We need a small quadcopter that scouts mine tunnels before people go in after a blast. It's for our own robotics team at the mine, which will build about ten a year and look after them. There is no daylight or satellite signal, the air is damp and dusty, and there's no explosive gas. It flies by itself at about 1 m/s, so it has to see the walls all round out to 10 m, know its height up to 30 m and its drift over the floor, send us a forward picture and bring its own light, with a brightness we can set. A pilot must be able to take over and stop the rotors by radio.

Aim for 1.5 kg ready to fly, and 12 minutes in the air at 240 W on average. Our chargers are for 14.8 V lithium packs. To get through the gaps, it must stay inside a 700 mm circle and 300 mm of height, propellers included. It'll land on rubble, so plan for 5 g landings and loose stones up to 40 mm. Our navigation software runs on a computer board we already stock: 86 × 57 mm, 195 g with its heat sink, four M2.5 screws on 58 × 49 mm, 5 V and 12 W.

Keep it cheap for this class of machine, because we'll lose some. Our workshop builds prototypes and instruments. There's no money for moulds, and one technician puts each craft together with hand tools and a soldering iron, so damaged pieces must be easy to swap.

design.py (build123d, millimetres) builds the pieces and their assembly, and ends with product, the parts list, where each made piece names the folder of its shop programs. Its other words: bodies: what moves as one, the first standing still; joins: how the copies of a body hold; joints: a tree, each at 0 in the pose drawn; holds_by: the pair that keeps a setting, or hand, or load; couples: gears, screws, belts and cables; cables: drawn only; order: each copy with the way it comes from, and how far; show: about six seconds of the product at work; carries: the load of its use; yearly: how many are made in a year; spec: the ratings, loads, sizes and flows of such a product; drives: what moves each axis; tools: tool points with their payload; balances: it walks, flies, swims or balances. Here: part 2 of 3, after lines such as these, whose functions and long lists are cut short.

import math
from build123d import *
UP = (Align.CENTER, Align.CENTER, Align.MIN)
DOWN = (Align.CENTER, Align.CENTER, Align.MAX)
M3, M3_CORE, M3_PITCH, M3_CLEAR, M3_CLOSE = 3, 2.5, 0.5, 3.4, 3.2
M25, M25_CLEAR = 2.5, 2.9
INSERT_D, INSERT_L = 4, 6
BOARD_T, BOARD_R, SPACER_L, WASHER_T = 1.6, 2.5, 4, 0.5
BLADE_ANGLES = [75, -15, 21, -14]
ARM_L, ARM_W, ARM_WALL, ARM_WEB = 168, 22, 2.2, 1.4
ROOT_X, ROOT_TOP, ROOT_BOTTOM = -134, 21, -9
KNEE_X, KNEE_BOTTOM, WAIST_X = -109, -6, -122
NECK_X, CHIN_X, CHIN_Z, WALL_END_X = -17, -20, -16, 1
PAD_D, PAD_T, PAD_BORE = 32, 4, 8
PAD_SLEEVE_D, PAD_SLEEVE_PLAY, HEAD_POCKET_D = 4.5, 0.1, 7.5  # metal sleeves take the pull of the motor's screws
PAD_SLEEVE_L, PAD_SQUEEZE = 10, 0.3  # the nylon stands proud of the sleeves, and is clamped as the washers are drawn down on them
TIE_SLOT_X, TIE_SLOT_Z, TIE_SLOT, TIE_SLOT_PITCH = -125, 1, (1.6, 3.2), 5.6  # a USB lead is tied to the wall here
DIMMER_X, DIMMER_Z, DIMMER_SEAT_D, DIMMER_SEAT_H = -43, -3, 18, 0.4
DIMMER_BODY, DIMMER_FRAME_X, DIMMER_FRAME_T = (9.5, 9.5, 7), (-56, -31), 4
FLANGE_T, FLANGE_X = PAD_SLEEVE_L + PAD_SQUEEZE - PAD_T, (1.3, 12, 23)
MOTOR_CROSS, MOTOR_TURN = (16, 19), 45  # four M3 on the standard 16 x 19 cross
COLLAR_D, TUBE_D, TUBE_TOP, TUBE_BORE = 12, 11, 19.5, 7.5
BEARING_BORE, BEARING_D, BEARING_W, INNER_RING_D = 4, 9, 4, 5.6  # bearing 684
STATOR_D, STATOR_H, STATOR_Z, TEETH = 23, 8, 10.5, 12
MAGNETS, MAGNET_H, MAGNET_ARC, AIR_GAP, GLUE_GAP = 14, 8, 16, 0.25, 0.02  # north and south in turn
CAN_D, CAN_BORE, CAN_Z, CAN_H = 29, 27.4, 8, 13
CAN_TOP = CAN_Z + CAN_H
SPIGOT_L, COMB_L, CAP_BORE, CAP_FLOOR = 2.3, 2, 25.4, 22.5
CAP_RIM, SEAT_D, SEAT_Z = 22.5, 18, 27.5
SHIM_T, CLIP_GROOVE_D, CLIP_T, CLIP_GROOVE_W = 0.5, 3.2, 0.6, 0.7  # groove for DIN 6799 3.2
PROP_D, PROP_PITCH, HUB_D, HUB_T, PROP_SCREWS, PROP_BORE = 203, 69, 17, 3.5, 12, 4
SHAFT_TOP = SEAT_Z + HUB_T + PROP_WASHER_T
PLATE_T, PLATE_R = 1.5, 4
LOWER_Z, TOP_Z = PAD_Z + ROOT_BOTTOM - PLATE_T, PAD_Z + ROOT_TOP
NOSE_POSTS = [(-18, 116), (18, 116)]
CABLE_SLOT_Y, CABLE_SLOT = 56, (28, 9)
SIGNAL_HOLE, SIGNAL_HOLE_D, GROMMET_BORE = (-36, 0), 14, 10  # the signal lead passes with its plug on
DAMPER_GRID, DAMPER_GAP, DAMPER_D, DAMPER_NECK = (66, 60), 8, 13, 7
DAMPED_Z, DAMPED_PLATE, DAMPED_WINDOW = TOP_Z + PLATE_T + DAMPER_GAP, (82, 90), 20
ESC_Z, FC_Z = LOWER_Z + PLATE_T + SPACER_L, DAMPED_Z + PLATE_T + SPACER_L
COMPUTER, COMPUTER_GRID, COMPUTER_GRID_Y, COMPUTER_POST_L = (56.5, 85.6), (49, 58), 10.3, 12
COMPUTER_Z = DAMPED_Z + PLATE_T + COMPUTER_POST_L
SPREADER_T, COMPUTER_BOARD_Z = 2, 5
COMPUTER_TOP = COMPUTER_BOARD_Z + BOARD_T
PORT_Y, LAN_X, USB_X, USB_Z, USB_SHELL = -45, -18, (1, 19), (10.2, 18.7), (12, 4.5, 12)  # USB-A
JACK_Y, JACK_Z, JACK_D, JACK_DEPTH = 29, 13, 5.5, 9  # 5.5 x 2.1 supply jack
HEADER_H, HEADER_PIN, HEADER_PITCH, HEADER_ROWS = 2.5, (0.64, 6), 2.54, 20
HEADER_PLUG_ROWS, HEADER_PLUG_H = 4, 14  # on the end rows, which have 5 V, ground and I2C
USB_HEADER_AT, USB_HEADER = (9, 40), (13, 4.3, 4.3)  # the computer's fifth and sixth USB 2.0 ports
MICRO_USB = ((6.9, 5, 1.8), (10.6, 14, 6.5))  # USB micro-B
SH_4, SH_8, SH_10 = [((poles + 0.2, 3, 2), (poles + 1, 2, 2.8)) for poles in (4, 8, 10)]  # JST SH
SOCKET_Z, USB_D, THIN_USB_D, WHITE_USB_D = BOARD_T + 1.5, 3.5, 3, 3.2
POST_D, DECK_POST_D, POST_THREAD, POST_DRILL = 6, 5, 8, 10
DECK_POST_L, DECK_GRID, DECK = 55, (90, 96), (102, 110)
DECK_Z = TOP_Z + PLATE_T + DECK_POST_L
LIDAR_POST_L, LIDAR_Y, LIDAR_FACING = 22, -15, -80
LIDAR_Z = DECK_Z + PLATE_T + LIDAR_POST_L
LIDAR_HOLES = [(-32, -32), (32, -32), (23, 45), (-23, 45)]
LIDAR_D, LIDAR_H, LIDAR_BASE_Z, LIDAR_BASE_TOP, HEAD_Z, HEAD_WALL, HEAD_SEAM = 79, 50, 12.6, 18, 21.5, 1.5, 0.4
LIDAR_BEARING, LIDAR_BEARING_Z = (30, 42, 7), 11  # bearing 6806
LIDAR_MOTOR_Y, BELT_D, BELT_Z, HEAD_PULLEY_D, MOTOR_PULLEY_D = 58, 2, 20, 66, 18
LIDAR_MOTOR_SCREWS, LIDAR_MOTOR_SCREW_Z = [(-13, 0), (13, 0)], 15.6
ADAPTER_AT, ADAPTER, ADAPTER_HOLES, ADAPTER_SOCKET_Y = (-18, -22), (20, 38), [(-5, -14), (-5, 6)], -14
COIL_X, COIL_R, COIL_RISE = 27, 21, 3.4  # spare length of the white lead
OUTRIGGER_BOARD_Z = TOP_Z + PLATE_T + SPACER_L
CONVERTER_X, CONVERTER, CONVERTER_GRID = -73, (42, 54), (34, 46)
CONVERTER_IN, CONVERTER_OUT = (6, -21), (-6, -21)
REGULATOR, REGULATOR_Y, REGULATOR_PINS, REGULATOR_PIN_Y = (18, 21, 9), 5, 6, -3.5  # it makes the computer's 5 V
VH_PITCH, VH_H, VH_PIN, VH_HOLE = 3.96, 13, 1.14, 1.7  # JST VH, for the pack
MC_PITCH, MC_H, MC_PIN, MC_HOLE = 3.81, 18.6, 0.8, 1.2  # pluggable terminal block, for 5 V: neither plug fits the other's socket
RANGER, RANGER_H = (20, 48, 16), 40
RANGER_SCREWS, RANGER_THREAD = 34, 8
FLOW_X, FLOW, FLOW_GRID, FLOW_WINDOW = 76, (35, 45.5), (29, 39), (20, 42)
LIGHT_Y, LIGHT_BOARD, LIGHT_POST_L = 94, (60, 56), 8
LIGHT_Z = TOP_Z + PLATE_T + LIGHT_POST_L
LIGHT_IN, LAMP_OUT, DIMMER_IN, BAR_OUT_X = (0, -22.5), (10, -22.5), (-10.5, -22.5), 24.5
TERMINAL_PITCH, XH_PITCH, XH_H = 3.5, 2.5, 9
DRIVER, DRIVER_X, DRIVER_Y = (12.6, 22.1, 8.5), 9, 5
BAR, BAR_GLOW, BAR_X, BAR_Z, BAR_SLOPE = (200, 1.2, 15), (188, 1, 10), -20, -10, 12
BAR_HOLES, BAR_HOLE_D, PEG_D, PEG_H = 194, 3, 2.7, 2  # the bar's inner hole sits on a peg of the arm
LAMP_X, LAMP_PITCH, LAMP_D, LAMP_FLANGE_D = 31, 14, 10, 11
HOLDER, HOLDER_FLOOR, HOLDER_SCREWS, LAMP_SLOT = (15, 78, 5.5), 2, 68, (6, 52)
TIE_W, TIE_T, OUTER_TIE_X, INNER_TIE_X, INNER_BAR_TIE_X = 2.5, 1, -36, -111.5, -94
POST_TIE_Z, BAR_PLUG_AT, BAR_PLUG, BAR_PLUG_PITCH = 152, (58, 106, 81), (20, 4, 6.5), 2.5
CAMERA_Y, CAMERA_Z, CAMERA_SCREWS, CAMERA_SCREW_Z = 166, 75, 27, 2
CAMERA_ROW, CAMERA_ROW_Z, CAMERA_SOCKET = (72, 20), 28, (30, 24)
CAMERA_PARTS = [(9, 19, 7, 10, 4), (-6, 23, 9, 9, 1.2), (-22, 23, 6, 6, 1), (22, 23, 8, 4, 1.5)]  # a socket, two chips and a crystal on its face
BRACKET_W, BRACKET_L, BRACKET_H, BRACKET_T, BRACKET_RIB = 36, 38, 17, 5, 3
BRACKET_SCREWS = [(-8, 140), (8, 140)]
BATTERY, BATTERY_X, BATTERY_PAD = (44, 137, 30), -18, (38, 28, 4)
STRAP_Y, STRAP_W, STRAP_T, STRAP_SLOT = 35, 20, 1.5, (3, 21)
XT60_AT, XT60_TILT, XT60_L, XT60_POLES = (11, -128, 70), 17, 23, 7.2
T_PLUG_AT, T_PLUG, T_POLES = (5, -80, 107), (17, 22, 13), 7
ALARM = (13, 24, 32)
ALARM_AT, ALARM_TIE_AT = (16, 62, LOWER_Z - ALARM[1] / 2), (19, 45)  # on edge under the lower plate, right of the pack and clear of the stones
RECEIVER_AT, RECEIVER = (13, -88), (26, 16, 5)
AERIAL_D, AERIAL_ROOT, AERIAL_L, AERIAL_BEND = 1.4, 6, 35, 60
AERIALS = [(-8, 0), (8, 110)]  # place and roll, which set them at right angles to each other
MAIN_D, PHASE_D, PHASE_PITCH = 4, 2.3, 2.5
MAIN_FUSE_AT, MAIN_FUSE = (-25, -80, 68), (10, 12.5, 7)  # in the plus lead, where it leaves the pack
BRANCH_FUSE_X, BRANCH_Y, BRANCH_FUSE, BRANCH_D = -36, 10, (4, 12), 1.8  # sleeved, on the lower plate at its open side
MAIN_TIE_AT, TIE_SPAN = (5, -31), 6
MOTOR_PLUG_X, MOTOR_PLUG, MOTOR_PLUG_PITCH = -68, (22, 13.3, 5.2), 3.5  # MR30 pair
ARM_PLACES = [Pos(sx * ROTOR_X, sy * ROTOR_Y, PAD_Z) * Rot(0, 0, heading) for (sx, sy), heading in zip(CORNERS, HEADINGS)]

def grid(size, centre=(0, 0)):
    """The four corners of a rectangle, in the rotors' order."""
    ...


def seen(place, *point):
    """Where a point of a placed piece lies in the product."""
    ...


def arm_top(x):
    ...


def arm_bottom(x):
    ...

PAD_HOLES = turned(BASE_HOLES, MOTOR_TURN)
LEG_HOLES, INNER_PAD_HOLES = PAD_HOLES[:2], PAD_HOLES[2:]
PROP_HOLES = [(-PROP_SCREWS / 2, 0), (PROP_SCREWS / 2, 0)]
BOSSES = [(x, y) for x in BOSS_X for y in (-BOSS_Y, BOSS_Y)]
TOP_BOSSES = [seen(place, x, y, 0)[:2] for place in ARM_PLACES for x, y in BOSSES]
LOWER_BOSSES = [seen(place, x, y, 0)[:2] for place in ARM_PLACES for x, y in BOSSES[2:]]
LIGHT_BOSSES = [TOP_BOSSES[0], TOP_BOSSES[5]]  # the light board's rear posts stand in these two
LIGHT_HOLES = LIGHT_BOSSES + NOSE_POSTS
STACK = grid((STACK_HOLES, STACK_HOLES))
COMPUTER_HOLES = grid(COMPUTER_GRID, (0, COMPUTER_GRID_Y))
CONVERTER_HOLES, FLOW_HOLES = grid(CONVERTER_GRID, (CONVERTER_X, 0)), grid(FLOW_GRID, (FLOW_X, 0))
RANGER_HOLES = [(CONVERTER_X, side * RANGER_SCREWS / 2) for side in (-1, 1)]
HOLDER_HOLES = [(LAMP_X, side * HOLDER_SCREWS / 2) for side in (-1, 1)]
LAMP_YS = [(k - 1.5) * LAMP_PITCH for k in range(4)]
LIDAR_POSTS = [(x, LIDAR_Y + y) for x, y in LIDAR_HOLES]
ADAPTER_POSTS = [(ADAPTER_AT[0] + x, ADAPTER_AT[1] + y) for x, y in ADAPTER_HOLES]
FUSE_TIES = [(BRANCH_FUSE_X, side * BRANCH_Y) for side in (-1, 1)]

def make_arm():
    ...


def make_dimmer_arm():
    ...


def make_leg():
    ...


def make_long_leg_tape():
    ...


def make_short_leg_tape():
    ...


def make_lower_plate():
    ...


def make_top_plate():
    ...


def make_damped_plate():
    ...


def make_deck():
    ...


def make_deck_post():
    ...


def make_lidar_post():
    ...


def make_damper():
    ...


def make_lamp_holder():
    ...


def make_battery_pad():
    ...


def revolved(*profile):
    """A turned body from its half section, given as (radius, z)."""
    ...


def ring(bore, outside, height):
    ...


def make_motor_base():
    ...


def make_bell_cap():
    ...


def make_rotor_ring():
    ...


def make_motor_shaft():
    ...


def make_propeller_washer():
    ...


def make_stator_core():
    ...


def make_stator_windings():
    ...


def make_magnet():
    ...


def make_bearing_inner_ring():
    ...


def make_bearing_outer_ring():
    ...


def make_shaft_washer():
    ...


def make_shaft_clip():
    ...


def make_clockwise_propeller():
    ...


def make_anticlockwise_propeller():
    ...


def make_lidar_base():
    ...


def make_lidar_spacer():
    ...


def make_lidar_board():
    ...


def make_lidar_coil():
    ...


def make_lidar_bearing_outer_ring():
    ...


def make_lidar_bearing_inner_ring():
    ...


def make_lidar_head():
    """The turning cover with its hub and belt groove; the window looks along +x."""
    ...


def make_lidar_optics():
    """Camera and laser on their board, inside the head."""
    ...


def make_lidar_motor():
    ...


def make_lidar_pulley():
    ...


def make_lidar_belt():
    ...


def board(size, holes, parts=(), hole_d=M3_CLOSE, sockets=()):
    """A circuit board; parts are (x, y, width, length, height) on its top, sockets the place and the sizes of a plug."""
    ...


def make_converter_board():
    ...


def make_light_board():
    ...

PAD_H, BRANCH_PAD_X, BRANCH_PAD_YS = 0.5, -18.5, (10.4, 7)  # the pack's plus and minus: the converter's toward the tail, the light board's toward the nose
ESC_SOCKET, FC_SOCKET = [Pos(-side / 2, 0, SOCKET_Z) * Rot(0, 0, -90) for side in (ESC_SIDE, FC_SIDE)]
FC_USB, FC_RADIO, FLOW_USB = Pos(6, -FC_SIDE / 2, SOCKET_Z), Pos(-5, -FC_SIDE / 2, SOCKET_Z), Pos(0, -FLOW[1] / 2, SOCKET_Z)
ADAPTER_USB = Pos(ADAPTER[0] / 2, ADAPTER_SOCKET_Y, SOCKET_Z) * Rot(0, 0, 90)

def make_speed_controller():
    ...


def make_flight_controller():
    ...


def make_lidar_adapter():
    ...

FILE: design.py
def make_flow_board():
    parts = [(0, -FLOW[1] / 2 + 3, 9, 6, 3), (0, FLOW[1] / 2 - 3, 12, 6, 4), (0, 0, 14, 14, 1.5), (14, 0, 5, 22, 4)]
    card = board(FLOW, grid(FLOW_GRID), parts, sockets=[(FLOW_USB, MICRO_USB)])
    with BuildPart() as flow:
        add(card)
        with Locations((0, 10, 0)):  # M12 lens in its holder
            Box(16, 16, 7, align=DOWN)
            Cylinder(7.5, 25, align=DOWN)
        with Locations((0, -10, 0)):  # sonar
            Cylinder(8, 15, align=DOWN)
        with Locations((0, 10, -25), (0, -10, -15)):
            Cylinder(5.5, 1.5, align=UP, mode=Mode.SUBTRACT)
    return flow.part


def make_range_finder():
    with BuildPart() as ranger:
        Box(*RANGER, align=DOWN)
        fillet(ranger.edges().filter_by(Axis.Z), 2)
        with GridLocations(0, RANGER[0] + 1, 1, 2):
            Cylinder(RANGER[0] / 2 - 0.5, RANGER_H, align=DOWN)
            with Locations((0, 0, -RANGER_H)):
                Cylinder(RANGER[0] / 2 - 2.5, 3, align=UP, mode=Mode.SUBTRACT)
        with GridLocations(0, RANGER_SCREWS, 1, 2):
            Cylinder(M3 / 2, RANGER_THREAD, align=DOWN, mode=Mode.SUBTRACT)
    return ranger.part


def make_camera_board():
    """It looks along +z, with its lens at the origin and its row of microphones toward +y."""
    with BuildPart() as camera:
        with BuildSketch():
            with Locations((0, 4)):
                RectangleRounded(BRACKET_W - 2, 34, 2)
            with Locations((0, CAMERA_ROW_Z)):
                RectangleRounded(*CAMERA_ROW, 2)
            with Locations((0, CAMERA_SCREW_Z)), GridLocations(CAMERA_SCREWS, 0, 2, 1):
                Circle(M3_CLOSE / 2, mode=Mode.SUBTRACT)
        extrude(amount=BOARD_T)
        with Locations((0, CAMERA_ROW_Z + 5, BOARD_T)), GridLocations(20, 0, 4, 1):
            Cylinder(3, 4, align=UP)
        for x, y, width, length, height in CAMERA_PARTS:
            with Locations((x, y, BOARD_T)):
                Box(width, length, height, align=UP)
        with Locations(CAMERA_SOCKET):
            Box(10, 6, 5, align=DOWN)
    return camera.part


def make_camera_lens():
    with BuildPart() as lens:
        Box(18, 18, 7, align=UP)
        Cylinder(7.5, 14, align=UP)
        with Locations((0, 0, 14)):
            Cylinder(10, 17, align=UP)
        chamfer(lens.edges().sort_by(Axis.Z)[-1], 1.5)
        with Locations((0, 0, 31)):
            Cone(2.5, 6.5, 3, align=DOWN, mode=Mode.SUBTRACT)
    return lens.part


def make_receiver():
    with BuildPart() as receiver:
        Box(*RECEIVER, align=UP)
        fillet(receiver.edges().filter_by(Axis.X), 1.5)
    return receiver.part


def make_receiver_aerial():
    """It leaves the receiver along -y, and bends up."""
    with BuildPart() as aerial:
        with BuildLine(Plane.YZ) as middle:
            root = Line((0, 0), (-AERIAL_ROOT, 0))
            bend = JernArc(root @ 1, root % 1, 3 * AERIAL_D, -AERIAL_BEND)
            PolarLine(bend @ 1, AERIAL_L, direction=bend % 1)
        with BuildSketch(Plane.XZ):
            Circle(AERIAL_D / 2)
        sweep(path=middle.wire())
    return aerial.part


# ---------------------------------------------------------------- computer, bought complete; its origin is the middle of its underside

def make_computer_base():
    with BuildPart() as base:
        with BuildSketch():
            RectangleRounded(*COMPUTER, 3)
        extrude(amount=SPREADER_T)
        with Locations(*COMPUTER_HOLES):
            Cylinder(2.5, COMPUTER_BOARD_Z, align=UP)
            Cylinder(M25_CLEAR / 2, COMPUTER_BOARD_Z, align=UP, mode=Mode.SUBTRACT)
    return base.part


def make_computer_board():
    side_sockets, flat_sockets = [(-24.5, 11, 7.5, 15, 6), (-25, -6, 6.5, 12, 3)], [(-7, 40, 14, 4, 3), (-18, 40, 4, 4, 3)]  # HDMI and USB 3; display and camera
    blank = board(COMPUTER, COMPUTER_HOLES, side_sockets + flat_sockets, M25_CLEAR)
    with BuildPart() as card:
        add(blank)
        for _, y, depth, width, height in side_sockets:
            with Locations((-COMPUTER[0] / 2, y, BOARD_T + height / 2)):
                Box(depth - 1, width - 1, height - 1, align=(Align.MIN, Align.CENTER, Align.CENTER), mode=Mode.SUBTRACT)
    return card.part


def make_computer_sink():
    with BuildPart() as sink:
        with Locations((0.5, COMPUTER_GRID_Y - 2, 0)):
            Box(38, 56, 4, align=UP)
            with GridLocations(0, 55 / 17, 1, 18):
                Box(38, 1, 15, align=UP)
    return sink.part


def make_computer_ports():
    front = (Align.CENTER, Align.MIN, Align.MIN)
    with BuildPart() as ports:
        with Locations((0, PORT_Y + 3, COMPUTER_TOP)):
            Box(50, 14, 0.5, align=front)
        with Locations((LAN_X, PORT_Y, COMPUTER_TOP)):
            Box(17, 21, 14.5, align=front)
            with Locations((0, 0, 2)):
                Box(13, 15, 10.5, align=front, mode=Mode.SUBTRACT)
        for x in USB_X:
            with Locations((x, PORT_Y, COMPUTER_TOP)):
                Box(15, 17, 16, align=front)
            with Locations(*[(x, PORT_Y, z - USB_SHELL[1] / 2) for z in USB_Z]):
                Box(USB_SHELL[0], USB_SHELL[2], USB_SHELL[1], align=front, mode=Mode.SUBTRACT)
    return ports.part


def make_computer_network_socket():
    with BuildPart() as socket:  # RJ45
        Box(13, 15, 10.5, align=(Align.CENTER, Align.MIN, Align.MIN))
        with Locations((0, 0, 2.5)):
            Box(11.8, 13, 7, align=(Align.CENTER, Align.MIN, Align.MIN), mode=Mode.SUBTRACT)
        Box(5, 13, 3, align=(Align.CENTER, Align.MIN, Align.MIN), mode=Mode.SUBTRACT)
    return socket.part


def make_computer_jack():
    with BuildPart() as jack:
        with Locations((0, 0, COMPUTER_TOP)):
            Box(10, 9, 11, align=(Align.MIN, Align.CENTER, Align.MIN))
        with Locations(Plane.YZ), Locations((0, JACK_Z)):
            Cylinder(JACK_D / 2, JACK_DEPTH, align=UP, mode=Mode.SUBTRACT)
    return jack.part


def make_computer_header():
    with BuildPart() as header:  # 40 pins
        Box(2 * HEADER_PITCH, HEADER_ROWS * HEADER_PITCH, HEADER_H, align=UP)
        with Locations((0, 0, HEADER_H)), GridLocations(HEADER_PITCH, HEADER_PITCH, 2, HEADER_ROWS):
            Box(HEADER_PIN[0], HEADER_PIN[0], HEADER_PIN[1], align=UP)
    return header.part


def make_computer_usb_header():
    width, depth, height = SH_10[0]
    with BuildPart() as header:
        Box(*USB_HEADER, align=UP)
        with Locations((0, 0, USB_HEADER[2])):
            Box(width, height, depth, align=DOWN, mode=Mode.SUBTRACT)
    return header.part


USB_GRIP, SUPPLY_GRIP, PLUG_GRIP = 28, 40, 0.04  # the last is what the contacts' springs give


def usb_plug(length, relief):
    """It points to +y; the grip's front is at the origin."""
    with BuildPart() as plug:
        with BuildSketch(Plane.XZ):
            RectangleRounded(15.5, 7.6, 2)
        extrude(amount=length - relief)
        if relief:
            with Locations(Plane.XZ):
                Cylinder(3, length, align=UP)
        Box(USB_SHELL[0], USB_SHELL[2], USB_SHELL[1] + PLUG_GRIP, align=(Align.CENTER, Align.MIN, Align.CENTER))
    return plug.part


def make_usb_plug():
    return usb_plug(USB_GRIP, 8)


def make_wireless_adapter():
    return usb_plug(7, 0)


def lead_plug(nose, grip):
    """A keyed plug on its lead. It points to +y; the grip's front is at the origin."""
    with BuildPart() as plug:
        with BuildSketch(Plane.XZ):
            RectangleRounded(grip[0], grip[2], grip[2] / 4)
        extrude(amount=grip[1])
        with BuildSketch(Plane.XZ) as section:
            Rectangle(nose[0], nose[2] + PLUG_GRIP)
            chamfer(section.vertices().group_by(Axis.Y)[0], nose[2] / 3)  # the key
        extrude(amount=-nose[1])
    return plug.part


def make_micro_usb_plug():
    return lead_plug(*MICRO_USB)


def make_adapter_plug():
    return lead_plug(*MICRO_USB)


def make_signal_plug():
    return lead_plug(*SH_8)


def make_receiver_plug():
    return lead_plug(*SH_4)


def make_usb_header_plug():
    return lead_plug(*SH_10)


def make_range_finder_plug():
    with BuildPart() as plug:
        Box(2 * HEADER_PITCH, HEADER_PLUG_ROWS * HEADER_PITCH, HEADER_PLUG_H, align=UP)
        with GridLocations(HEADER_PITCH, HEADER_PITCH, 2, HEADER_PLUG_ROWS):
            Box(HEADER_PIN[0] - PLUG_GRIP, HEADER_PIN[0] - PLUG_GRIP, HEADER_PIN[1] + 1, align=UP, mode=Mode.SUBTRACT)
        with Locations((0, HEADER_PLUG_ROWS * HEADER_PITCH / 2, HEADER_PLUG_H / 2)):  # the key: it clears the pins only at the header's end
            Box(2 * HEADER_PITCH, 1.2, HEADER_PLUG_H / 2, align=(Align.CENTER, Align.MIN, Align.MAX))
    return plug.part


def make_supply_plug():
    barrel = (JACK_D + PLUG_GRIP) / 2
    return revolved((0, -JACK_DEPTH), (barrel, -JACK_DEPTH), (barrel, 0), (4.5, 0), (4.5, SUPPLY_GRIP - 12), (3, SUPPLY_GRIP), (0, SUPPLY_GRIP))


def connector(poles, pitch, depth, height):
    """A keyed board socket with its plug in it."""
    width = poles * pitch + (0 if pitch > 3 else 2.4)
    with BuildPart() as pair:
        Box(width, depth, 0.75 * height, align=UP)
        Box(width - 1, depth - 1.6, height, align=UP)
        with Locations((0, depth / 2, 0.75 * height)):  # latch
            Box(pitch, 1.6, 0.4 * height)
        with Locations((0, 0, height)), GridLocations(pitch, 0, poles, 1):
            Box(0.7 * pitch, 0.7 * pitch, 1, align=DOWN, mode=Mode.SUBTRACT)
    return pair.part


def make_power_connector():
    housing = connector(2, VH_PITCH, 7, VH_H)
    with BuildPart() as pair:
        add(housing)
        with GridLocations(VH_PITCH, 0, 2, 1):
            Box(VH_PIN, VH_PIN, BOARD_T + 1.5, align=DOWN)
    return pair.part


def make_output_connector():
    with BuildPart() as pair:
        Box(2 * MC_PITCH + 1.4, 7.3, MC_H / 2, align=UP)  # header
        with Locations((0, 1.5, MC_H / 2)):  # plug
            Box(2 * MC_PITCH + 0.8, 10.3, MC_H / 2, align=UP)
        with GridLocations(MC_PITCH, 0, 2, 1):
            Box(MC_PIN, MC_PIN, BOARD_T + 1.5, align=DOWN)
            with Locations((0, 0, MC_H)):  # mouths
                Box(2.6, 3, 3, align=DOWN, mode=Mode.SUBTRACT)
            with Locations(Location((0, 6.65, MC_H - 4), (90, 0, 0))):  # screws
                Cylinder(1.4, 1.5, align=UP, mode=Mode.SUBTRACT)
    return pair.part


def make_regulator():
    """A step-down module on its row of pins."""
    with BuildPart() as regulator:
        Box(*REGULATOR, align=UP)
        with Locations((0, REGULATOR_PIN_Y - REGULATOR_Y, 0)), GridLocations(HEADER_PITCH, 0, REGULATOR_PINS, 1):
            Box(HEADER_PIN[0], HEADER_PIN[0], BOARD_T + 1.5, align=DOWN)
    return regulator.part


def make_lamp_connector():
    return connector(2, XH_PITCH, 5.8, XH_H)


def make_dimmer_connector():
    return connector(3, XH_PITCH, 5.8, XH_H)


TERMINAL, TERMINAL_WIRE_Z = (7, 7.6, 9), 3


def make_terminal_block():
    """Its mouths face -y."""
    with BuildPart() as block:
        Box(*TERMINAL, align=UP)
        chamfer(block.edges().filter_by(Axis.X).group_by(Axis.Z)[-1], 2.5, 1.2)
        with GridLocations(TERMINAL_PITCH, 0, 2, 1):
            with Locations((0, 0, TERMINAL[2])):
                Cylinder(1.2, 1.5, align=DOWN, mode=Mode.SUBTRACT)
            with Locations((0, -TERMINAL[1] / 2, TERMINAL_WIRE_Z)):
                Box(2.4, 4, 2.6, mode=Mode.SUBTRACT)
    return block.part


# ---------------------------------------------------------------- lamps and dimmer

def make_lamp_driver():
    with BuildPart() as driver:
        Box(*DRIVER, align=UP)
        fillet(driver.edges().filter_by_position(Axis.Z, 1, DRIVER[2]), 0.5)
    return driver.part


def make_lamp_bar():
    """Its back lies on y = 0, and it shines along +y."""
    with BuildPart() as bar:
        with BuildSketch(Plane.XZ):
            RectangleRounded(BAR[0], BAR[2], 1)
            with GridLocations(BAR_HOLES, 0, 2, 1):
                Circle(BAR_HOLE_D / 2, mode=Mode.SUBTRACT)
        extrude(amount=-BAR[1])
    return bar.part


def make_lamp_bar_led_face():
    with BuildPart() as face:
        with BuildSketch(Plane.XZ.offset(-BAR[1])):
            RectangleRounded(BAR_GLOW[0], BAR_GLOW[2], 2)
        extrude(amount=-BAR_GLOW[1])
    return face.part


LAMP_LEADS, LAMP_LEAD_PITCH = 8, 2.54


def make_floor_led():
    """It shines down from its flange."""
    with BuildPart() as lamp:
        Cylinder(LAMP_D / 2, 11.5, align=DOWN)
        fillet(lamp.edges().sort_by(Axis.Z)[0], LAMP_D / 2 - 0.2)
        Cylinder(LAMP_FLANGE_D / 2, 2, align=UP)
        with GridLocations(0, LAMP_LEAD_PITCH, 1, 2):
            Box(0.5, 0.5, LAMP_LEADS, align=UP)
    return lamp.part


DIMMER_PANEL, DIMMER_BUSH, DIMMER_SHAFT, KNOB_Z = ARM_WALL + DIMMER_SEAT_H, (7, 7), (6, 15), 6.4
DIMMER_FLAT = (4.5, 7)  # standard D shaft: thickness left, and length


def make_dimmer_body():
    with BuildPart() as body:
        Box(*DIMMER_BODY, align=DOWN)
        with Locations((-3, 0, -DIMMER_BODY[2])), GridLocations(0, 2.5, 1, 3):  # lugs
            Box(0.4, 1, 3, align=DOWN)
        Cylinder(DIMMER_BUSH[0] / 2, DIMMER_BUSH[1], align=UP)
        Cylinder(DIMMER_SHAFT[0] / 2 + 0.06, DIMMER_BUSH[1], align=UP, mode=Mode.SUBTRACT)
    return body.part


def d_shaft(d, start):
    with BuildPart() as shaft:
        with Locations((0, 0, start)):
            Cylinder(d / 2, DIMMER_SHAFT[1] - start, align=UP)
        with Locations((0, DIMMER_FLAT[0] - DIMMER_SHAFT[0] / 2, DIMMER_SHAFT[1])):
            Box(d, d, DIMMER_FLAT[1], align=(Align.CENTER, Align.MIN, Align.MAX), mode=Mode.SUBTRACT)
    return shaft.part


def make_dimmer_shaft():
    return d_shaft(DIMMER_SHAFT[0], 0)


def make_dimmer_nut():
    with BuildPart() as nut:
        Cylinder(DIMMER_SEAT_D / 2 - 0.5, 0.5, align=UP)  # its washer
        with BuildSketch():
            RegularPolygon(5, 6, major_radius=False)
        extrude(amount=2.5)
        Cylinder(DIMMER_BUSH[0] / 2, 2.5, align=UP, mode=Mode.SUBTRACT)
    return nut.part


def make_dimmer_knob():
    bore = Pos(0, 0, -KNOB_Z) * d_shaft(DIMMER_SHAFT[0] - PLUG_GRIP, KNOB_Z)
    with BuildPart() as knob:
        Cylinder(7.5, 10, align=UP)
        fillet(knob.edges().sort_by(Axis.Z)[-1], 2.5)
        with PolarLocations(7.9, 18):
            Cylinder(0.8, 7, align=UP, mode=Mode.SUBTRACT)
        Cylinder(DIMMER_BUSH[0] / 2 + 0.5, DIMMER_BUSH[1] - KNOB_Z + 0.5, align=UP, mode=Mode.SUBTRACT)
        add(bore, mode=Mode.SUBTRACT)
    return knob.part


def tie_loop(corners, head):
    with BuildPart() as tie:
        with BuildSketch(Plane.YZ):
            Polygon(*corners, align=None)
            offset(amount=TIE_T)
            with Locations((head[0] - 0.2, head[1])):
                RectangleRounded(3.6, 5, 0.8, align=(Align.MAX, Align.CENTER))
            Polygon(*corners, align=None, mode=Mode.SUBTRACT)
        extrude(amount=TIE_W / 2, both=True)
    return tie.part


def plate_tie(width, height):
    """It draws leads of this width and height up against a plate, whose underside is at z = 0."""
    span = max(width, TIE_SPAN)
    half = [(width / 2 - 0.29 * height, -height), (width / 2, -0.71 * height), (span / 2, 0), (span / 2, PLATE_T)]
    return tie_loop(half + [(-y, z) for y, z in reversed(half)], (-width / 2, -2.6))


def make_main_lead_tie():
    """It holds both main leads under the top plate, so that a pull on the plugs doesn't reach the solder."""
    return plate_tie(2 * MAIN_D, MAIN_D)


def make_fuse_tie():
    """It holds a branch's fuse and minus lead on the lower plate, close to their pads."""
    return plate_tie(TIE_SPAN, BRANCH_FUSE[0])


def make_lead_tie():
    return plate_tie(USB_D, USB_D)


def make_root_tie():
    """It runs through two slots of an arm's wall, whose outside is at z = 0, and round a USB lead."""
    span = TIE_SLOT_PITCH - TIE_T
    half = [(0.21 * USB_D, -USB_D), (USB_D / 2, -0.71 * USB_D), (span / 2, 0), (span / 2, ARM_WALL)]
    return tie_loop(half + [(-y, z) for y, z in reversed(half)], (-USB_D / 2, -2.6))


def make_alarm_tie():
    """It holds the cell alarm on edge under the lower plate, whose underside is at z = 0."""
    side = (ALARM[0] - 6) / 2
    half = [(side, -ALARM[1]), (side, PLATE_T)]
    return tie_loop(half + [(-y, z) for y, z in reversed(half)], (-side, -2.6))


def make_coil_tie():
    return tie_loop(grid((WHITE_USB_D + 0.2, 2 * COIL_RISE + WHITE_USB_D + 0.2)), (-WHITE_USB_D / 2 - 0.1, 0))


def cable_tie(x, bar):
    """Drawn tight round the arm at x, its phase leads and, on a front arm, the lamp bar."""
    top, bottom, half = arm_top(x - TIE_W / 2), arm_bottom(x + TIE_W / 2), ARM_W / 2
    leads, middle = PHASE_PITCH + PHASE_D / 2 + 0.2, BAR_Z - (x - BAR_X) * math.tan(math.radians(BAR_SLOPE))
    corners = [(half, top), (-half, top), (-half, bottom), (-leads, bottom - PHASE_D - 0.5), (leads, bottom - PHASE_D - 0.5)]
    if bar:
        back, face = half + BAR[1], half + BAR[1] + BAR_GLOW[1]
        corners += [(back, min(bottom, middle - BAR[2] / 2 - 0.5)), (face, middle - BAR_GLOW[2] / 2 - 0.4), (face, middle + BAR_GLOW[2] / 2 + 0.4), (back, middle + BAR[2] / 2 + 0.5)]
    else:
        corners += [(half, bottom)]
    return tie_loop(corners, (-half, bottom + 3))


def make_outer_arm_tie():
    return cable_tie(OUTER_TIE_X, False)


def make_inner_arm_tie():
    return cable_tie(INNER_TIE_X, False)


def make_outer_bar_tie():
    return cable_tie(OUTER_TIE_X, True)


def make_inner_bar_tie():
    return cable_tie(INNER_BAR_TIE_X, True)


def make_post_tie():
    """It holds the flight controller's USB lead behind a deck post."""
    post, lead = DECK_POST_D / 2, THIN_USB_D / 2
    with BuildPart() as tie:
        with BuildSketch():
            for grow, mode in ((TIE_T, Mode.ADD), (0, Mode.SUBTRACT)):
                with Locations((0, -lead)):
                    SlotCenterToCenter(2 * lead, 2 * (post + grow), rotation=90, mode=mode)
            with Locations((post + 0.2, 0)):  # head
                RectangleRounded(3.6, 5, 0.8, align=(Align.MIN, Align.CENTER))
        extrude(amount=TIE_W / 2, both=True)
    return tie.part


def make_bar_plug():
    with BuildPart() as pair:
        Box(*BAR_PLUG)
        fillet(pair.edges().filter_by(Axis.X).group_by(Axis.Y)[-1], 1.2)  # the key
    return pair.part


# ---------------------------------------------------------------- battery and harness

BATTERY_R, WRAP_T, WRAP_LIP = 3, 0.5, 5


def make_battery():
    with BuildPart() as pack:
        Box(*BATTERY, align=UP)
        fillet(pack.edges(), BATTERY_R)
        for side in (-1, 1):  # the shrink wrap ends in a lip round each end
            with BuildSketch(Plane.XZ.offset(side * BATTERY[1] / 2)), Locations((0, BATTERY[2] / 2)):
                RectangleRounded(BATTERY[0] - 2 * WRAP_LIP, BATTERY[2] - 2 * WRAP_LIP, BATTERY_R)
            extrude(amount=-side * WRAP_T, mode=Mode.SUBTRACT)
    return pack.part


def make_battery_strap():
    """It runs round the pack, up through two slots and over the lower plate."""
    height = BATTERY[2] + BATTERY_PAD[2] + PLATE_T
    with BuildPart() as strap:
        with BuildSketch(Plane.XZ) as loop:
            Rectangle(BATTERY[0], height, align=(Align.CENTER, Align.MIN))
            fillet(loop.vertices().group_by(Axis.Y)[0], BATTERY_R)
            inside = loop.sketch
            offset(amount=STRAP_T)
            with Locations((0, -STRAP_T)):  # where hook and loop overlap
                Rectangle(BATTERY[0] - 10, STRAP_T, align=(Align.CENTER, Align.MAX))
            add(inside, mode=Mode.SUBTRACT)
        extrude(amount=STRAP_W / 2, both=True)
    return strap.part


def xt60_section(width, thick):
    with BuildSketch(Plane.YZ) as section:
        Rectangle(thick, width)
        chamfer(section.vertices().group_by(Axis.Y)[-1], 0.3 * thick)  # the key
    return section.sketch


def make_xt60_socket():
    body, nose = xt60_section(16, 8.2), xt60_section(13.4 + PLUG_GRIP, 6 + PLUG_GRIP)
    with BuildPart() as socket:
        extrude(body, amount=-XT60_L)
        extrude(nose, amount=7)
        with Locations((-9, 0, 0)), GridLocations(2.5, 8.2, 4, 2):  # grip
            Box(1, 0.8, 9, mode=Mode.SUBTRACT)
    return socket.part


def make_xt60_plug():
    body, nose, cap = xt60_section(16, 8.2), xt60_section(13.4, 6), xt60_section(13, 7)
    with BuildPart() as plug:
        extrude(body, amount=9)
        extrude(cap, amount=XT60_L)
        extrude(nose, amount=7, mode=Mode.SUBTRACT)
    return plug.part


SLEEVE_L = 25


def make_lead_sleeve():
    return ring(MAIN_D + 0.1, 7, SLEEVE_L)


def make_main_connector():
    with BuildPart() as pair:
        Box(*T_PLUG)
        fillet(pair.edges().filter_by(Axis.Y), 1.5)
        with GridLocations(T_PLUG[0], 2.5, 2, 7):  # grip
            Box(0.8, 1, T_PLUG[2] - 4, mode=Mode.SUBTRACT)
    return pair.part


def make_main_fuse():
    with BuildPart() as fuse:
        Box(*MAIN_FUSE)
        fillet(fuse.edges(), 1.5)
        with Locations(Plane.XZ):  # its sleeve runs on over both joints
            Cylinder(MAIN_D / 2 + 0.7, MAIN_FUSE[1] + 2 * MAIN_D)
            with Locations(*[(0, 0, side * (MAIN_FUSE[1] + MAIN_D) / 2) for side in (-1, 1)]):
                Cylinder(MAIN_D / 2, MAIN_D, mode=Mode.SUBTRACT)
    return fuse.part


def make_branch_fuse():
    with BuildPart() as fuse:
        with Locations(Plane.YZ):
            Cylinder(BRANCH_FUSE[0] / 2, BRANCH_FUSE[1])
        chamfer(fuse.edges().filter_by(GeomType.CIRCLE), 0.8)
    return fuse.part


def make_motor_plug():
    with BuildPart() as pair:
        Box(*MOTOR_PLUG)
        fillet(pair.edges().filter_by(Axis.X).group_by(Axis.Y)[-1], 2.4)  # the key
    return pair.part


def make_grommet():
    """Its origin lies on the plate's top."""
    bore, groove, flange, lip = GROMMET_BORE / 2, SIGNAL_HOLE_D / 2, SIGNAL_HOLE_D / 2 + 2, 2
    return revolved((bore, lip), (bore, -PLATE_T - lip), (flange - 1, -PLATE_T - lip), (flange, -PLATE_T), (groove, -PLATE_T), (groove, 0), (flange, 0), (flange - 1, lip))


def make_edge_guard():
    """A channel strip round the cable slot; its origin lies on the plate's top."""
    wall = 1
    with BuildPart() as guard:
        with BuildSketch(Plane.XY.offset(wall)):
            SlotOverall(*[size + 2 * wall for size in CABLE_SLOT])
            SlotOverall(*[size - 2 * wall for size in CABLE_SLOT], mode=Mode.SUBTRACT)
        extrude(amount=-PLATE_T - 2 * wall)
        with BuildSketch():
            SlotOverall(*[size + 4 * wall for size in CABLE_SLOT])
            SlotOverall(*CABLE_SLOT, mode=Mode.SUBTRACT)
        extrude(amount=-PLATE_T, mode=Mode.SUBTRACT)
    return guard.part


def make_cell_alarm():
    with BuildPart() as alarm:
        with Locations((3, 0, 0)):
            Box(ALARM[0] - 6, ALARM[1], ALARM[2], align=UP)  # board and display
        with Locations((-2, 0, ALARM[2] - 8)):
            Box(8, 15, 17, align=UP)  # the balance plug, on its pins
        fillet(alarm.edges().filter_by(Axis.Z), 0.6)
    return alarm.part


def make_cell_alarm_buzzer():
    with BuildPart() as buzzer:
        with BuildSketch(Plane.YZ):
            Circle(5.8)
        extrude(amount=-8)
        with Locations(Plane.YZ.offset(-8)):
            Cylinder(1, 2, align=UP, mode=Mode.SUBTRACT)
    return buzzer.part


# ---------------------------------------------------------------- standard parts

def screw(d, length, head_d, head_h, key, button):
    with BuildPart() as bolt:
        with BuildSketch(Plane.XZ):
            with BuildLine():
                Polyline((key / 2 + 0.3 if button else head_d / 2 - 0.25, head_h), (0, head_h), (0, -length), (0.38 * d, -length), (d / 2, 0.12 * d - length),
                         (d / 2, 0), (head_d / 2, 0), (head_d / 2, 0.25 if button else head_h - 0.3))
                if button:
                    RadiusArc((head_d / 2, 0.25), (key / 2 + 0.3, head_h), -0.55 * head_d)
                else:
                    Line((head_d / 2, head_h - 0.3), (head_d / 2 - 0.25, head_h))
            make_face()
        revolve(axis=Axis.Z)
        with BuildSketch(Plane.XY.offset(head_h)):
            RegularPolygon(key / 2, 6, major_radius=False)
        extrude(amount=-0.6 * head_h, mode=Mode.SUBTRACT)
    return bolt.part


def make_short_screw():
    return screw(M3, 6, 5.7, 1.65, 2, True)


def make_frame_screw():
    return screw(M3, 8, 5.7, 1.65, 2, True)


def make_board_screw():
    return screw(M3, 12, 5.7, 1.65, 2, True)


def make_lidar_screw():
    return screw(M3, 25, 5.7, 1.65, 2, True)


def make_small_screw():
    return screw(M25, 6, 4.7, 1.4, 1.5, True)


def make_computer_screw():
    return screw(M25, 12, 4.7, 1.4, 1.5, True)


def make_motor_screw():
    return screw(M3, 16, 5.5, 3, 2.5, False)


def make_propeller_screw():
    return screw(M3, 10, 5.5, 3, 2.5, False)


def make_leg_screw():
    return screw(M3, 16, 5.5, 3, 2.5, False)


def hexagon(flats, length, d, bores, stud=0):
    """A nut or hexagon standoff; bores are its threads, as (from, to)."""
    with BuildPart() as piece:
        Cylinder(0.59 * flats, length, align=UP)
        chamfer(piece.edges().filter_by(GeomType.CIRCLE), 0.08 * flats)
        with BuildSketch():
            RegularPolygon(flats / 2, 6, major_radius=False, rotation=30)
        extrude(amount=length, mode=Mode.INTERSECT)
        if stud:
            Cylinder(d / 2 - 0.65 * M3_PITCH, 1.5 * M3_PITCH, align=DOWN)  # undercut
            with Locations((0, 0, -1.5 * M3_PITCH)):
                Cylinder(d / 2, stud - 1.5 * M3_PITCH, align=DOWN)
            chamfer(piece.edges().group_by(Axis.Z)[0], 0.6 * M3_PITCH)
        for start, end in bores:
            with Locations((0, 0, start)):
                Cylinder(d / 2, end - start, align=UP, mode=Mode.SUBTRACT)
    return piece.part


NOSE_POST_L = ROOT_TOP - ROOT_BOTTOM


def make_nut():
    body = hexagon(5.5, 2.4, M3, [(0, 2.4)])
    with BuildPart() as nut:
        add(body)
        with Locations((0, 0, 2.4)):  # crown with the nylon ring
            Cone(2.6, 2.2, 1.6, align=UP)
            Cylinder(M3 / 2, 1.6, align=UP, mode=Mode.SUBTRACT)
    return nut.part


def make_leg_washer():
    return ring(M3_CLOSE, 7, WASHER_T)


def make_motor_washer():
    return ring(M3_CLOSE, 7, WASHER_T)


def make_pad_sleeve():
    """It takes the screw's pull past the nylon, and dowels the leg to the pad."""
    bore, outside, length, c = M3_CLOSE / 2, PAD_SLEEVE_D / 2, PAD_SLEEVE_L, 0.1
    return revolved((bore, 0), (outside - c, 0), (outside, c), (outside, length - c), (outside - c, length), (bore, length))


def make_nose_post():
    return hexagon(5.5, NOSE_POST_L, M3, [(0, 8), (NOSE_POST_L - 8, NOSE_POST_L)])


def make_computer_post():
    return hexagon(5, COMPUTER_POST_L, M25, [(0, COMPUTER_POST_L)])


def make_light_post():
    return hexagon(5.5, LIGHT_POST_L, M3, [(LIGHT_POST_L - 6, LIGHT_POST_L)], stud=6)


def make_spacer():
    return ring(M3_CLOSE, 6, SPACER_L)


def make_insert():
    return revolved((M3 / 2, -INSERT_L), (INSERT_D / 2, -INSERT_L), (INSERT_D / 2, 0), (M3 / 2, 0))


# ---------------------------------------------------------------- places

FLIP = Rot(180, 0, 0)
LOWER_TOP, TOP_TOP, DAMPED_TOP, DECK_TOP = LOWER_Z + PLATE_T, TOP_Z + PLATE_T, DAMPED_Z + PLATE_T, DECK_Z + PLATE_T

BASE_PLACES = [place * Rot(0, 0, MOTOR_TURN) for place in ARM_PLACES]
BELL_PLACES = [Pos(place.position) * Rot(0, 0, angle) for place, angle in zip(ARM_PLACES, BLADE_ANGLES)]
BEARING_PLACES = [place * Pos(0, 0, z) for place in BASE_PLACES for z in (0, TUBE_TOP - BEARING_W)]
BAR_SIDES = [(ARM_PLACES[0], Rot(0, 0, 180)), (ARM_PLACES[1], Rot(0, 0, 0))]
BAR_PLACES = [place * Pos(BAR_X, 0, BAR_Z) * Rot(0, BAR_SLOPE, 0) * side * Pos(0, ARM_W / 2, 0) for place, side in BAR_SIDES]
BAR_PLUG_PLACES = [Pos(side * BAR_PLUG_AT[0], *BAR_PLUG_AT[1:]) * Rot(90, 0, 0) for side in (-1, 1)]
DIMMER_PLACE = ARM_PLACES[3] * Pos(DIMMER_X, ARM_W / 2 - ARM_WALL, DIMMER_Z) * Rot(-90, 0, 0)
LIDAR_PLACE = Pos(0, LIDAR_Y, LIDAR_Z)
HEAD_PLACE = LIDAR_PLACE * Rot(0, 0, LIDAR_FACING)
COMPUTER_PLACE = Pos(0, 0, COMPUTER_Z)
CAMERA_PLACE = Pos(0, CAMERA_Y, CAMERA_Z) * Rot(90, 0, 0) * Rot(0, 180, 0)
CONVERTER_PLACE, LIGHT_PLACE = Pos(CONVERTER_X, 0, OUTRIGGER_BOARD_Z), Pos(0, LIGHT_Y, LIGHT_Z)
TERMINAL_PLACES = [LIGHT_PLACE * Pos(x, y, BOARD_T) * Rot(0, 0, turn) for x, y, turn in ((*LIGHT_IN, 0), (-BAR_OUT_X, 0, -90), (BAR_OUT_X, 0, 90))]
XT60_PLACE = Pos(XT60_AT) * Rot(0, -XT60_TILT, 0)
ALARM_PLACE = Pos(ALARM_AT) * Rot(90, 0, 0)
ALARM_TIE_PLACE = Pos(*ALARM_TIE_AT, LOWER_Z) * Rot(0, 0, 90)
USB_PLUGS = [(USB_X[1], USB_Z[1]), (USB_X[1], USB_Z[0]), (USB_X[0], USB_Z[0])]  # flight controller, flow board, camera
ESC_PLACE, FC_PLACE, FLOW_PLACE, ADAPTER_PLACE = Pos(0, 0, ESC_Z), Pos(0, 0, FC_Z), Pos(FLOW_X, 0, OUTRIGGER_BOARD_Z), Pos(*ADAPTER_AT, DECK_TOP + SPACER_L)
HEADER_PLACE = COMPUTER_PLACE * Pos(COMPUTER_GRID[0] / 2, COMPUTER_GRID_Y, COMPUTER_TOP)
HEADER_PLUG_PLACE = HEADER_PLACE * Pos(0, (HEADER_ROWS - HEADER_PLUG_ROWS) * HEADER_PITCH / 2, HEADER_H)
USB_HEADER_PLACE = COMPUTER_PLACE * Pos(*USB_HEADER_AT, COMPUTER_TOP)
USB_HEADER_MOUTH = USB_HEADER_PLACE * Pos(0, 0, USB_HEADER[2]) * Rot(-90, 0, 0)
COIL_START = seen(ADAPTER_PLACE * ADAPTER_USB, 0, -MICRO_USB[1][1], 0)
COIL_PLACE = Pos(COIL_X, COIL_START[1] + COIL_R, COIL_START[2])
ROOT_TIE_PLACES = [ARM_PLACES[k] * Location(Plane((TIE_SLOT_X, side * ARM_W / 2, TIE_SLOT_Z), x_dir=(0, 0, -side), z_dir=(0, -side, 0))) for k, side in ((2, -1), (3, 1))]
BRANCH_FUSE_PLACES = [Pos(x, y + math.copysign((TIE_SPAN - BRANCH_FUSE[0]) / 2, y), LOWER_TOP + BRANCH_FUSE[0] / 2) for x, y in FUSE_TIES]
JACK_X = -COMPUTER[0] / 2 - 1
LAMP_Z, ESC_PAD_Z = LOWER_Z - HOLDER[2] + HOLDER_FLOOR, ESC_Z + BOARD_T + PAD_H
UNDER_SLOPE = math.degrees(math.atan2(KNEE_BOTTOM - CHIN_Z, CHIN_X - KNEE_X))
MOTOR_PLUG_PLACE = Pos(MOTOR_PLUG_X, 0, arm_bottom(MOTOR_PLUG_X)) * Rot(0, UNDER_SLOPE, 0) * Pos(0, 0, -MOTOR_PLUG[2] / 2 - 1.5)  # it hangs on its leads

# Boards on spacers: the holes, and the top of the plate that carries them. Each screw comes from above, with its nut under the plate,
# but for the speed controller's, whose heads lie under the lower plate, clear of the battery.
SPACED = [(STACK, DAMPED_TOP), (CONVERTER_HOLES, TOP_TOP), (FLOW_HOLES, TOP_TOP), (ADAPTER_POSTS, DECK_TOP)]
SPACED_HOLES = [(x, y, z) for holes, z in SPACED for x, y in holes]
CAMERA_HOLES = [CAMERA_PLACE * Pos(side * CAMERA_SCREWS / 2, CAMERA_SCREW_Z, 0) for side in (-1, 1)]
ROOT_SCREWS = [hole for hole in TOP_BOSSES if hole not in LIGHT_BOSSES]


def at(holes, z, turn=Location()):
    return [Pos(x, y, z) * turn for x, y in holes]


if __name__ == "__main__":
    arm, leg, insert, spacer, nut = make_arm(), make_leg(), make_insert(), make_spacer(), make_nut()
    motor_base, core, windings, magnet = make_motor_base(), make_stator_core(), make_stator_windings(), make_magnet()
    cap, can, shaft, washer, clip = make_bell_cap(), make_rotor_ring(), make_motor_shaft(), make_shaft_washer(), make_shaft_clip()
    inner_ring, outer_ring, prop_washer = make_bearing_inner_ring(), make_bearing_outer_ring(), make_propeller_washer()
    clockwise, anticlockwise = make_clockwise_propeller(), make_anticlockwise_propeller()
    short_screw, frame_screw, board_screw, lidar_screw = make_short_screw(), make_frame_screw(), make_board_screw(), make_lidar_screw()
    motor_screw, leg_screw, prop_screw = make_motor_screw(), make_leg_screw(), make_propeller_screw()
    small_screw, computer_screw, computer_post = make_small_screw(), make_computer_screw(), make_computer_post()
    deck_post, lidar_post, nose_post, light_post = make_deck_post(), make_lidar_post(), make_nose_post(), make_light_post()
    damper, lidar_spacer, usb, pad, strap = make_damper(), make_lidar_spacer(), make_usb_plug(), make_battery_pad(), make_battery_strap()
    bar, led_face, floor_led, buzzer = make_lamp_bar(), make_lamp_bar_led_face(), make_floor_led(), make_cell_alarm_buzzer()
    inner_tie, outer_bar_tie, inner_bar_tie = make_inner_arm_tie(), make_outer_bar_tie(), make_inner_bar_tie()
    terminal, bar_plug, driver = make_terminal_block(), make_bar_plug(), make_lamp_driver()
    leg_washer, motor_washer, pad_sleeve, motor_plug = make_leg_washer(), make_motor_washer(), make_pad_sleeve(), make_motor_plug()
    branch_fuse, fuse_tie, lead_tie, root_tie = make_branch_fuse(), make_fuse_tie(), make_lead_tie(), make_root_tie()
    signal_plug, micro_usb, aerial = make_signal_plug(), make_micro_usb_plug(), make_receiver_aerial()
    assembly = Compound(children=[
        Pos(0, 0, LOWER_Z) * make_lower_plate(),  # Lower plate-1
        Pos(0, 0, TOP_Z) * make_top_plate(),  # Top plate-1
        Pos(0, 0, DAMPED_Z) * make_damped_plate(),  # Damped plate-1
        Pos(0, 0, DECK_Z) * make_deck(),  # Deck-1
        *[place * arm for place in ARM_PLACES[:3]],  # Arm
        ARM_PLACES[3] * make_dimmer_arm(),  # Dimmer arm-1
        *[place * Pos(x, y, ROOT_TOP) * insert for place in ARM_PLACES for x, y in BOSSES],  # Insert
        *[place * Pos(x, y, ROOT_BOTTOM) * FLIP * insert for place in ARM_PLACES for x, y in BOSSES[2:]],  # Insert
        *[place * leg for place in ARM_PLACES],  # Leg
        ARM_PLACES[3] * make_long_leg_tape(),  # Long leg tape-1
        ARM_PLACES[0] * make_short_leg_tape(),  # Short leg tape-1
        *[place * motor_base for place in BASE_PLACES],  # Motor base
        *[place * Pos(0, 0, STATOR_Z) * core for place in BASE_PLACES],  # Stator core
        *[place * Pos(0, 0, STATOR_Z) * windings for place in BASE_PLACES],  # Stator windings
        *[place * outer_ring for place in BEARING_PLACES],  # Bearing outer ring
        *[place * inner_ring for place in BEARING_PLACES],  # Bearing inner ring
        *[place * cap for place in BELL_PLACES],  # Bell cap
        *[place * shaft for place in BELL_PLACES],  # Motor shaft
        *[place * Pos(0, 0, CAN_Z) * can for place in BELL_PLACES],  # Rotor ring
        *[place * Pos(0, 0, CAN_TOP - SPIGOT_L - MAGNET_H) * Rot(0, 0, k * 360 / MAGNETS) * magnet for place in BELL_PLACES for k in range(MAGNETS)],  # Magnet
        *[place * Pos(0, 0, -SHIM_T) * washer for place in BELL_PLACES],  # Shaft washer
        *[place * Pos(0, 0, -SHIM_T - CLIP_T) * clip for place in BELL_PLACES],  # Shaft clip
        *[place * Pos(0, 0, SEAT_Z) * clockwise for place in BELL_PLACES[0::2]],  # Clockwise propeller
        *[place * Pos(0, 0, SEAT_Z) * anticlockwise for place in BELL_PLACES[1::2]],  # Anticlockwise propeller
        *[place * Pos(0, 0, SEAT_Z + HUB_T) * prop_washer for place in BELL_PLACES],  # Propeller washer
        *[place * hole * prop_screw for place in BELL_PLACES for hole in at(PROP_HOLES, SHAFT_TOP)],  # Propeller screw
        *[place * hole * pad_sleeve for place in ARM_PLACES for hole in at(PAD_HOLES, 0, FLIP)],  # Pad sleeve
        *[place * hole * motor_washer for place in ARM_PLACES for hole in at(INNER_PAD_HOLES, -PAD_T - FLANGE_T, FLIP)],  # Motor washer
        *[place * hole * motor_screw for place in ARM_PLACES for hole in at(INNER_PAD_HOLES, -PAD_T - FLANGE_T - WASHER_T, FLIP)],  # Motor screw
        *[place * hole * leg_washer for place in ARM_PLACES for hole in at(LEG_HOLES, -PAD_T - FLANGE_T, FLIP)],  # Leg washer
        *[place * hole * leg_screw for place in ARM_PLACES for hole in at(LEG_HOLES, -PAD_T - FLANGE_T - WASHER_T, FLIP)],  # Leg screw
        *[hole * frame_screw for hole in at(LOWER_BOSSES + NOSE_POSTS, LOWER_Z, FLIP)],  # Frame screw
        *[hole * frame_screw for hole in at(ROOT_SCREWS, TOP_TOP)],  # Frame screw
        *[hole * frame_screw for hole in at(grid(DECK_GRID), TOP_Z, FLIP) + at(grid(DECK_GRID), DECK_TOP) + at(LIDAR_POSTS, DECK_Z, FLIP)],  # Frame screw
        *[hole * frame_screw for hole in at(RANGER_HOLES, TOP_TOP)],  # Frame screw
        *[hole * nose_post for hole in at(NOSE_POSTS, LOWER_TOP)],  # Nose post
        *[hole * deck_post for hole in at(grid(DECK_GRID), TOP_TOP)],  # Deck post
        *[hole * lidar_post for hole in at(LIDAR_POSTS, DECK_TOP)],  # Lidar post
        *[hole * damper for hole in at(grid(DAMPER_GRID), TOP_TOP)],  # Damper
        *[Pos(x, y, z) * spacer for x, y, z in SPACED_HOLES],  # Spacer
        *[Pos(x, y, z + SPACER_L + BOARD_T) * board_screw for x, y, z in SPACED_HOLES],  # Board screw
        *[Pos(x, y, z - PLATE_T) * FLIP * nut for x, y, z in SPACED_HOLES],  # Nut
        *[hole * spacer for hole in at(STACK, LOWER_TOP)],  # Spacer
        *[hole * board_screw for hole in at(STACK, LOWER_Z, FLIP) + at(HOLDER_HOLES, LOWER_Z - HOLDER[2], FLIP)],  # Board screw
        *[hole * nut for hole in at(STACK, ESC_Z + BOARD_T) + at(HOLDER_HOLES, LOWER_TOP)],  # Nut
        *[hole * Pos(0, 0, BOARD_T) * board_screw for hole in CAMERA_HOLES],  # Board screw
        *[hole * Pos(0, 0, -BRACKET_T) * FLIP * nut for hole in CAMERA_HOLES],  # Nut
        *[hole * board_screw for hole in at(BRACKET_SCREWS, LOWER_Z - BRACKET_T, FLIP)],  # Board screw
        *[hole * nut for hole in at(BRACKET_SCREWS, LOWER_TOP)],  # Nut
        ESC_PLACE * make_speed_controller(),  # Speed controller-1
        FC_PLACE * make_flight_controller(),  # Flight controller-1
        *[place * signal_plug for place in (FC_PLACE * FC_SOCKET, ESC_PLACE * ESC_SOCKET)],  # Signal plug
        *[place * micro_usb for place in (FC_PLACE * FC_USB, FLOW_PLACE * FLOW_USB)],  # Micro USB plug
        FC_PLACE * FC_RADIO * make_receiver_plug(),  # Receiver plug-1
        *[hole * computer_post for hole in at(COMPUTER_HOLES, DAMPED_TOP)],  # Computer post
        *[hole * small_screw for hole in at(COMPUTER_HOLES, DAMPED_Z, FLIP)],  # Small screw
        *[hole * computer_screw for hole in at(COMPUTER_HOLES, COMPUTER_Z + COMPUTER_TOP)],  # Computer screw
        COMPUTER_PLACE * make_computer_base(),  # Computer base-1
        COMPUTER_PLACE * Pos(0, 0, COMPUTER_BOARD_Z) * make_computer_board(),  # Computer board-1
        COMPUTER_PLACE * Pos(0, 0, COMPUTER_TOP) * make_computer_sink(),  # Computer sink-1
        COMPUTER_PLACE * make_computer_ports(),  # Computer ports-1
        COMPUTER_PLACE * Pos(LAN_X, PORT_Y, COMPUTER_TOP + 2) * make_computer_network_socket(),  # Computer network socket-1
        COMPUTER_PLACE * Pos(JACK_X, JACK_Y, 0) * make_computer_jack(),  # Computer jack-1
        HEADER_PLACE * make_computer_header(),  # Computer header-1
        HEADER_PLUG_PLACE * make_range_finder_plug(),  # Range finder plug-1
        USB_HEADER_PLACE * make_computer_usb_header(),  # Computer USB header-1
        USB_HEADER_MOUTH * make_usb_header_plug(),  # USB header plug-1
        *[COMPUTER_PLACE * Pos(x, PORT_Y, z) * usb for x, z in USB_PLUGS],  # USB plug
        COMPUTER_PLACE * Pos(USB_X[0], PORT_Y, USB_Z[1]) * make_wireless_adapter(),  # Wireless adapter-1
        COMPUTER_PLACE * Pos(JACK_X, JACK_Y, JACK_Z) * Rot(0, -90, 0) * make_supply_plug(),  # Supply plug-1
        LIDAR_PLACE * make_lidar_base(),  # Lidar base-1
        LIDAR_PLACE * make_lidar_board(),  # Lidar board-1
        *[LIDAR_PLACE * hole * lidar_spacer for hole in at(LIDAR_HOLES, BOARD_T)],  # Lidar spacer
        LIDAR_PLACE * Pos(0, 0, BOARD_T) * make_lidar_coil(),  # Lidar coil-1
        LIDAR_PLACE * Pos(0, 0, LIDAR_BEARING_Z) * make_lidar_bearing_outer_ring(),  # Lidar bearing outer ring-1
        LIDAR_PLACE * Pos(0, 0, LIDAR_BEARING_Z) * make_lidar_bearing_inner_ring(),  # Lidar bearing inner ring-1
        HEAD_PLACE * make_lidar_head(),  # Lidar head-1
        HEAD_PLACE * make_lidar_optics(),  # Lidar optics-1
        LIDAR_PLACE * Pos(0, LIDAR_MOTOR_Y, 0) * make_lidar_motor(),  # Lidar motor-1
        LIDAR_PLACE * Pos(0, LIDAR_MOTOR_Y, 0) * make_lidar_pulley(),  # Lidar pulley-1
        *[LIDAR_PLACE * Pos(0, LIDAR_MOTOR_Y, 0) * hole * small_screw for hole in at(LIDAR_MOTOR_SCREWS, LIDAR_MOTOR_SCREW_Z)],  # Small screw
        LIDAR_PLACE * Pos(0, 0, BELT_Z) * make_lidar_belt(),  # Lidar belt-1
        *[hole * lidar_screw for hole in at(LIDAR_POSTS, LIDAR_Z + LIDAR_BASE_TOP)],  # Lidar screw
        ADAPTER_PLACE * make_lidar_adapter(),  # Lidar adapter-1
        ADAPTER_PLACE * ADAPTER_USB * make_adapter_plug(),  # Adapter plug-1
        COIL_PLACE * Pos(COIL_R, 0, 1.25 * COIL_RISE) * Rot(0, 0, -90) * make_coil_tie(),  # Coil tie-1
        CONVERTER_PLACE * make_converter_board(),  # Converter board-1
        CONVERTER_PLACE * Pos(*CONVERTER_IN, BOARD_T) * make_power_connector(),  # Power connector-1
        CONVERTER_PLACE * Pos(*CONVERTER_OUT, BOARD_T) * make_output_connector(),  # Output connector-1
        CONVERTER_PLACE * Pos(0, REGULATOR_Y, BOARD_T) * make_regulator(),  # Regulator-1
        Pos(CONVERTER_X, 0, TOP_Z) * make_range_finder(),  # Range finder-1
        *[hole * short_screw for hole in at(LIGHT_HOLES, LIGHT_Z + BOARD_T)],  # Short screw
        FLOW_PLACE * make_flow_board(),  # Flow board-1
        Pos(*RECEIVER_AT, TOP_TOP) * make_receiver(),  # Receiver-1
        *[Pos(*RECEIVER_AT, TOP_TOP) * Pos(x, -RECEIVER[1] / 2, RECEIVER[2] / 2) * Rot(0, roll, 0) * aerial for x, roll in AERIALS],  # Receiver aerial
        *[hole * light_post for hole in at(LIGHT_HOLES, TOP_TOP)],  # Light post
        LIGHT_PLACE * make_light_board(),  # Light board-1
        *[place * terminal for place in TERMINAL_PLACES],  # Terminal block
        *[LIGHT_PLACE * Pos(side * DRIVER_X, DRIVER_Y, BOARD_T) * driver for side in (-1, 1)],  # Lamp driver
        LIGHT_PLACE * Pos(*LAMP_OUT, BOARD_T) * make_lamp_connector(),  # Lamp connector-1
        LIGHT_PLACE * Pos(*DIMMER_IN, BOARD_T) * make_dimmer_connector(),  # Dimmer connector-1
        *[place * bar for place in BAR_PLACES],  # Lamp bar
        *[place * led_face for place in BAR_PLACES],  # Lamp bar LED face
        *[place * Pos(OUTER_TIE_X, 0, 0) * side * outer_bar_tie for place, side in BAR_SIDES],  # Outer bar tie
        *[place * Pos(INNER_BAR_TIE_X, 0, 0) * side * inner_bar_tie for place, side in BAR_SIDES],  # Inner bar tie
        ARM_PLACES[2] * Pos(OUTER_TIE_X, 0, 0) * make_outer_arm_tie(),  # Outer arm tie-1
        *[place * Pos(INNER_TIE_X, 0, 0) * inner_tie for place in ARM_PLACES[2:]],  # Inner arm tie
        Pos(*grid(DECK_GRID)[2], POST_TIE_Z) * make_post_tie(),  # Post tie-1
        *[place * bar_plug for place in BAR_PLUG_PLACES],  # Bar plug
        Pos(LAMP_X, 0, LOWER_Z - HOLDER[2]) * make_lamp_holder(),  # Lamp holder-1
        *[Pos(LAMP_X, y, LAMP_Z) * floor_led for y in LAMP_YS],  # Floor LED
        DIMMER_PLACE * make_dimmer_body(),  # Dimmer body-1
        DIMMER_PLACE * make_dimmer_shaft(),  # Dimmer shaft-1
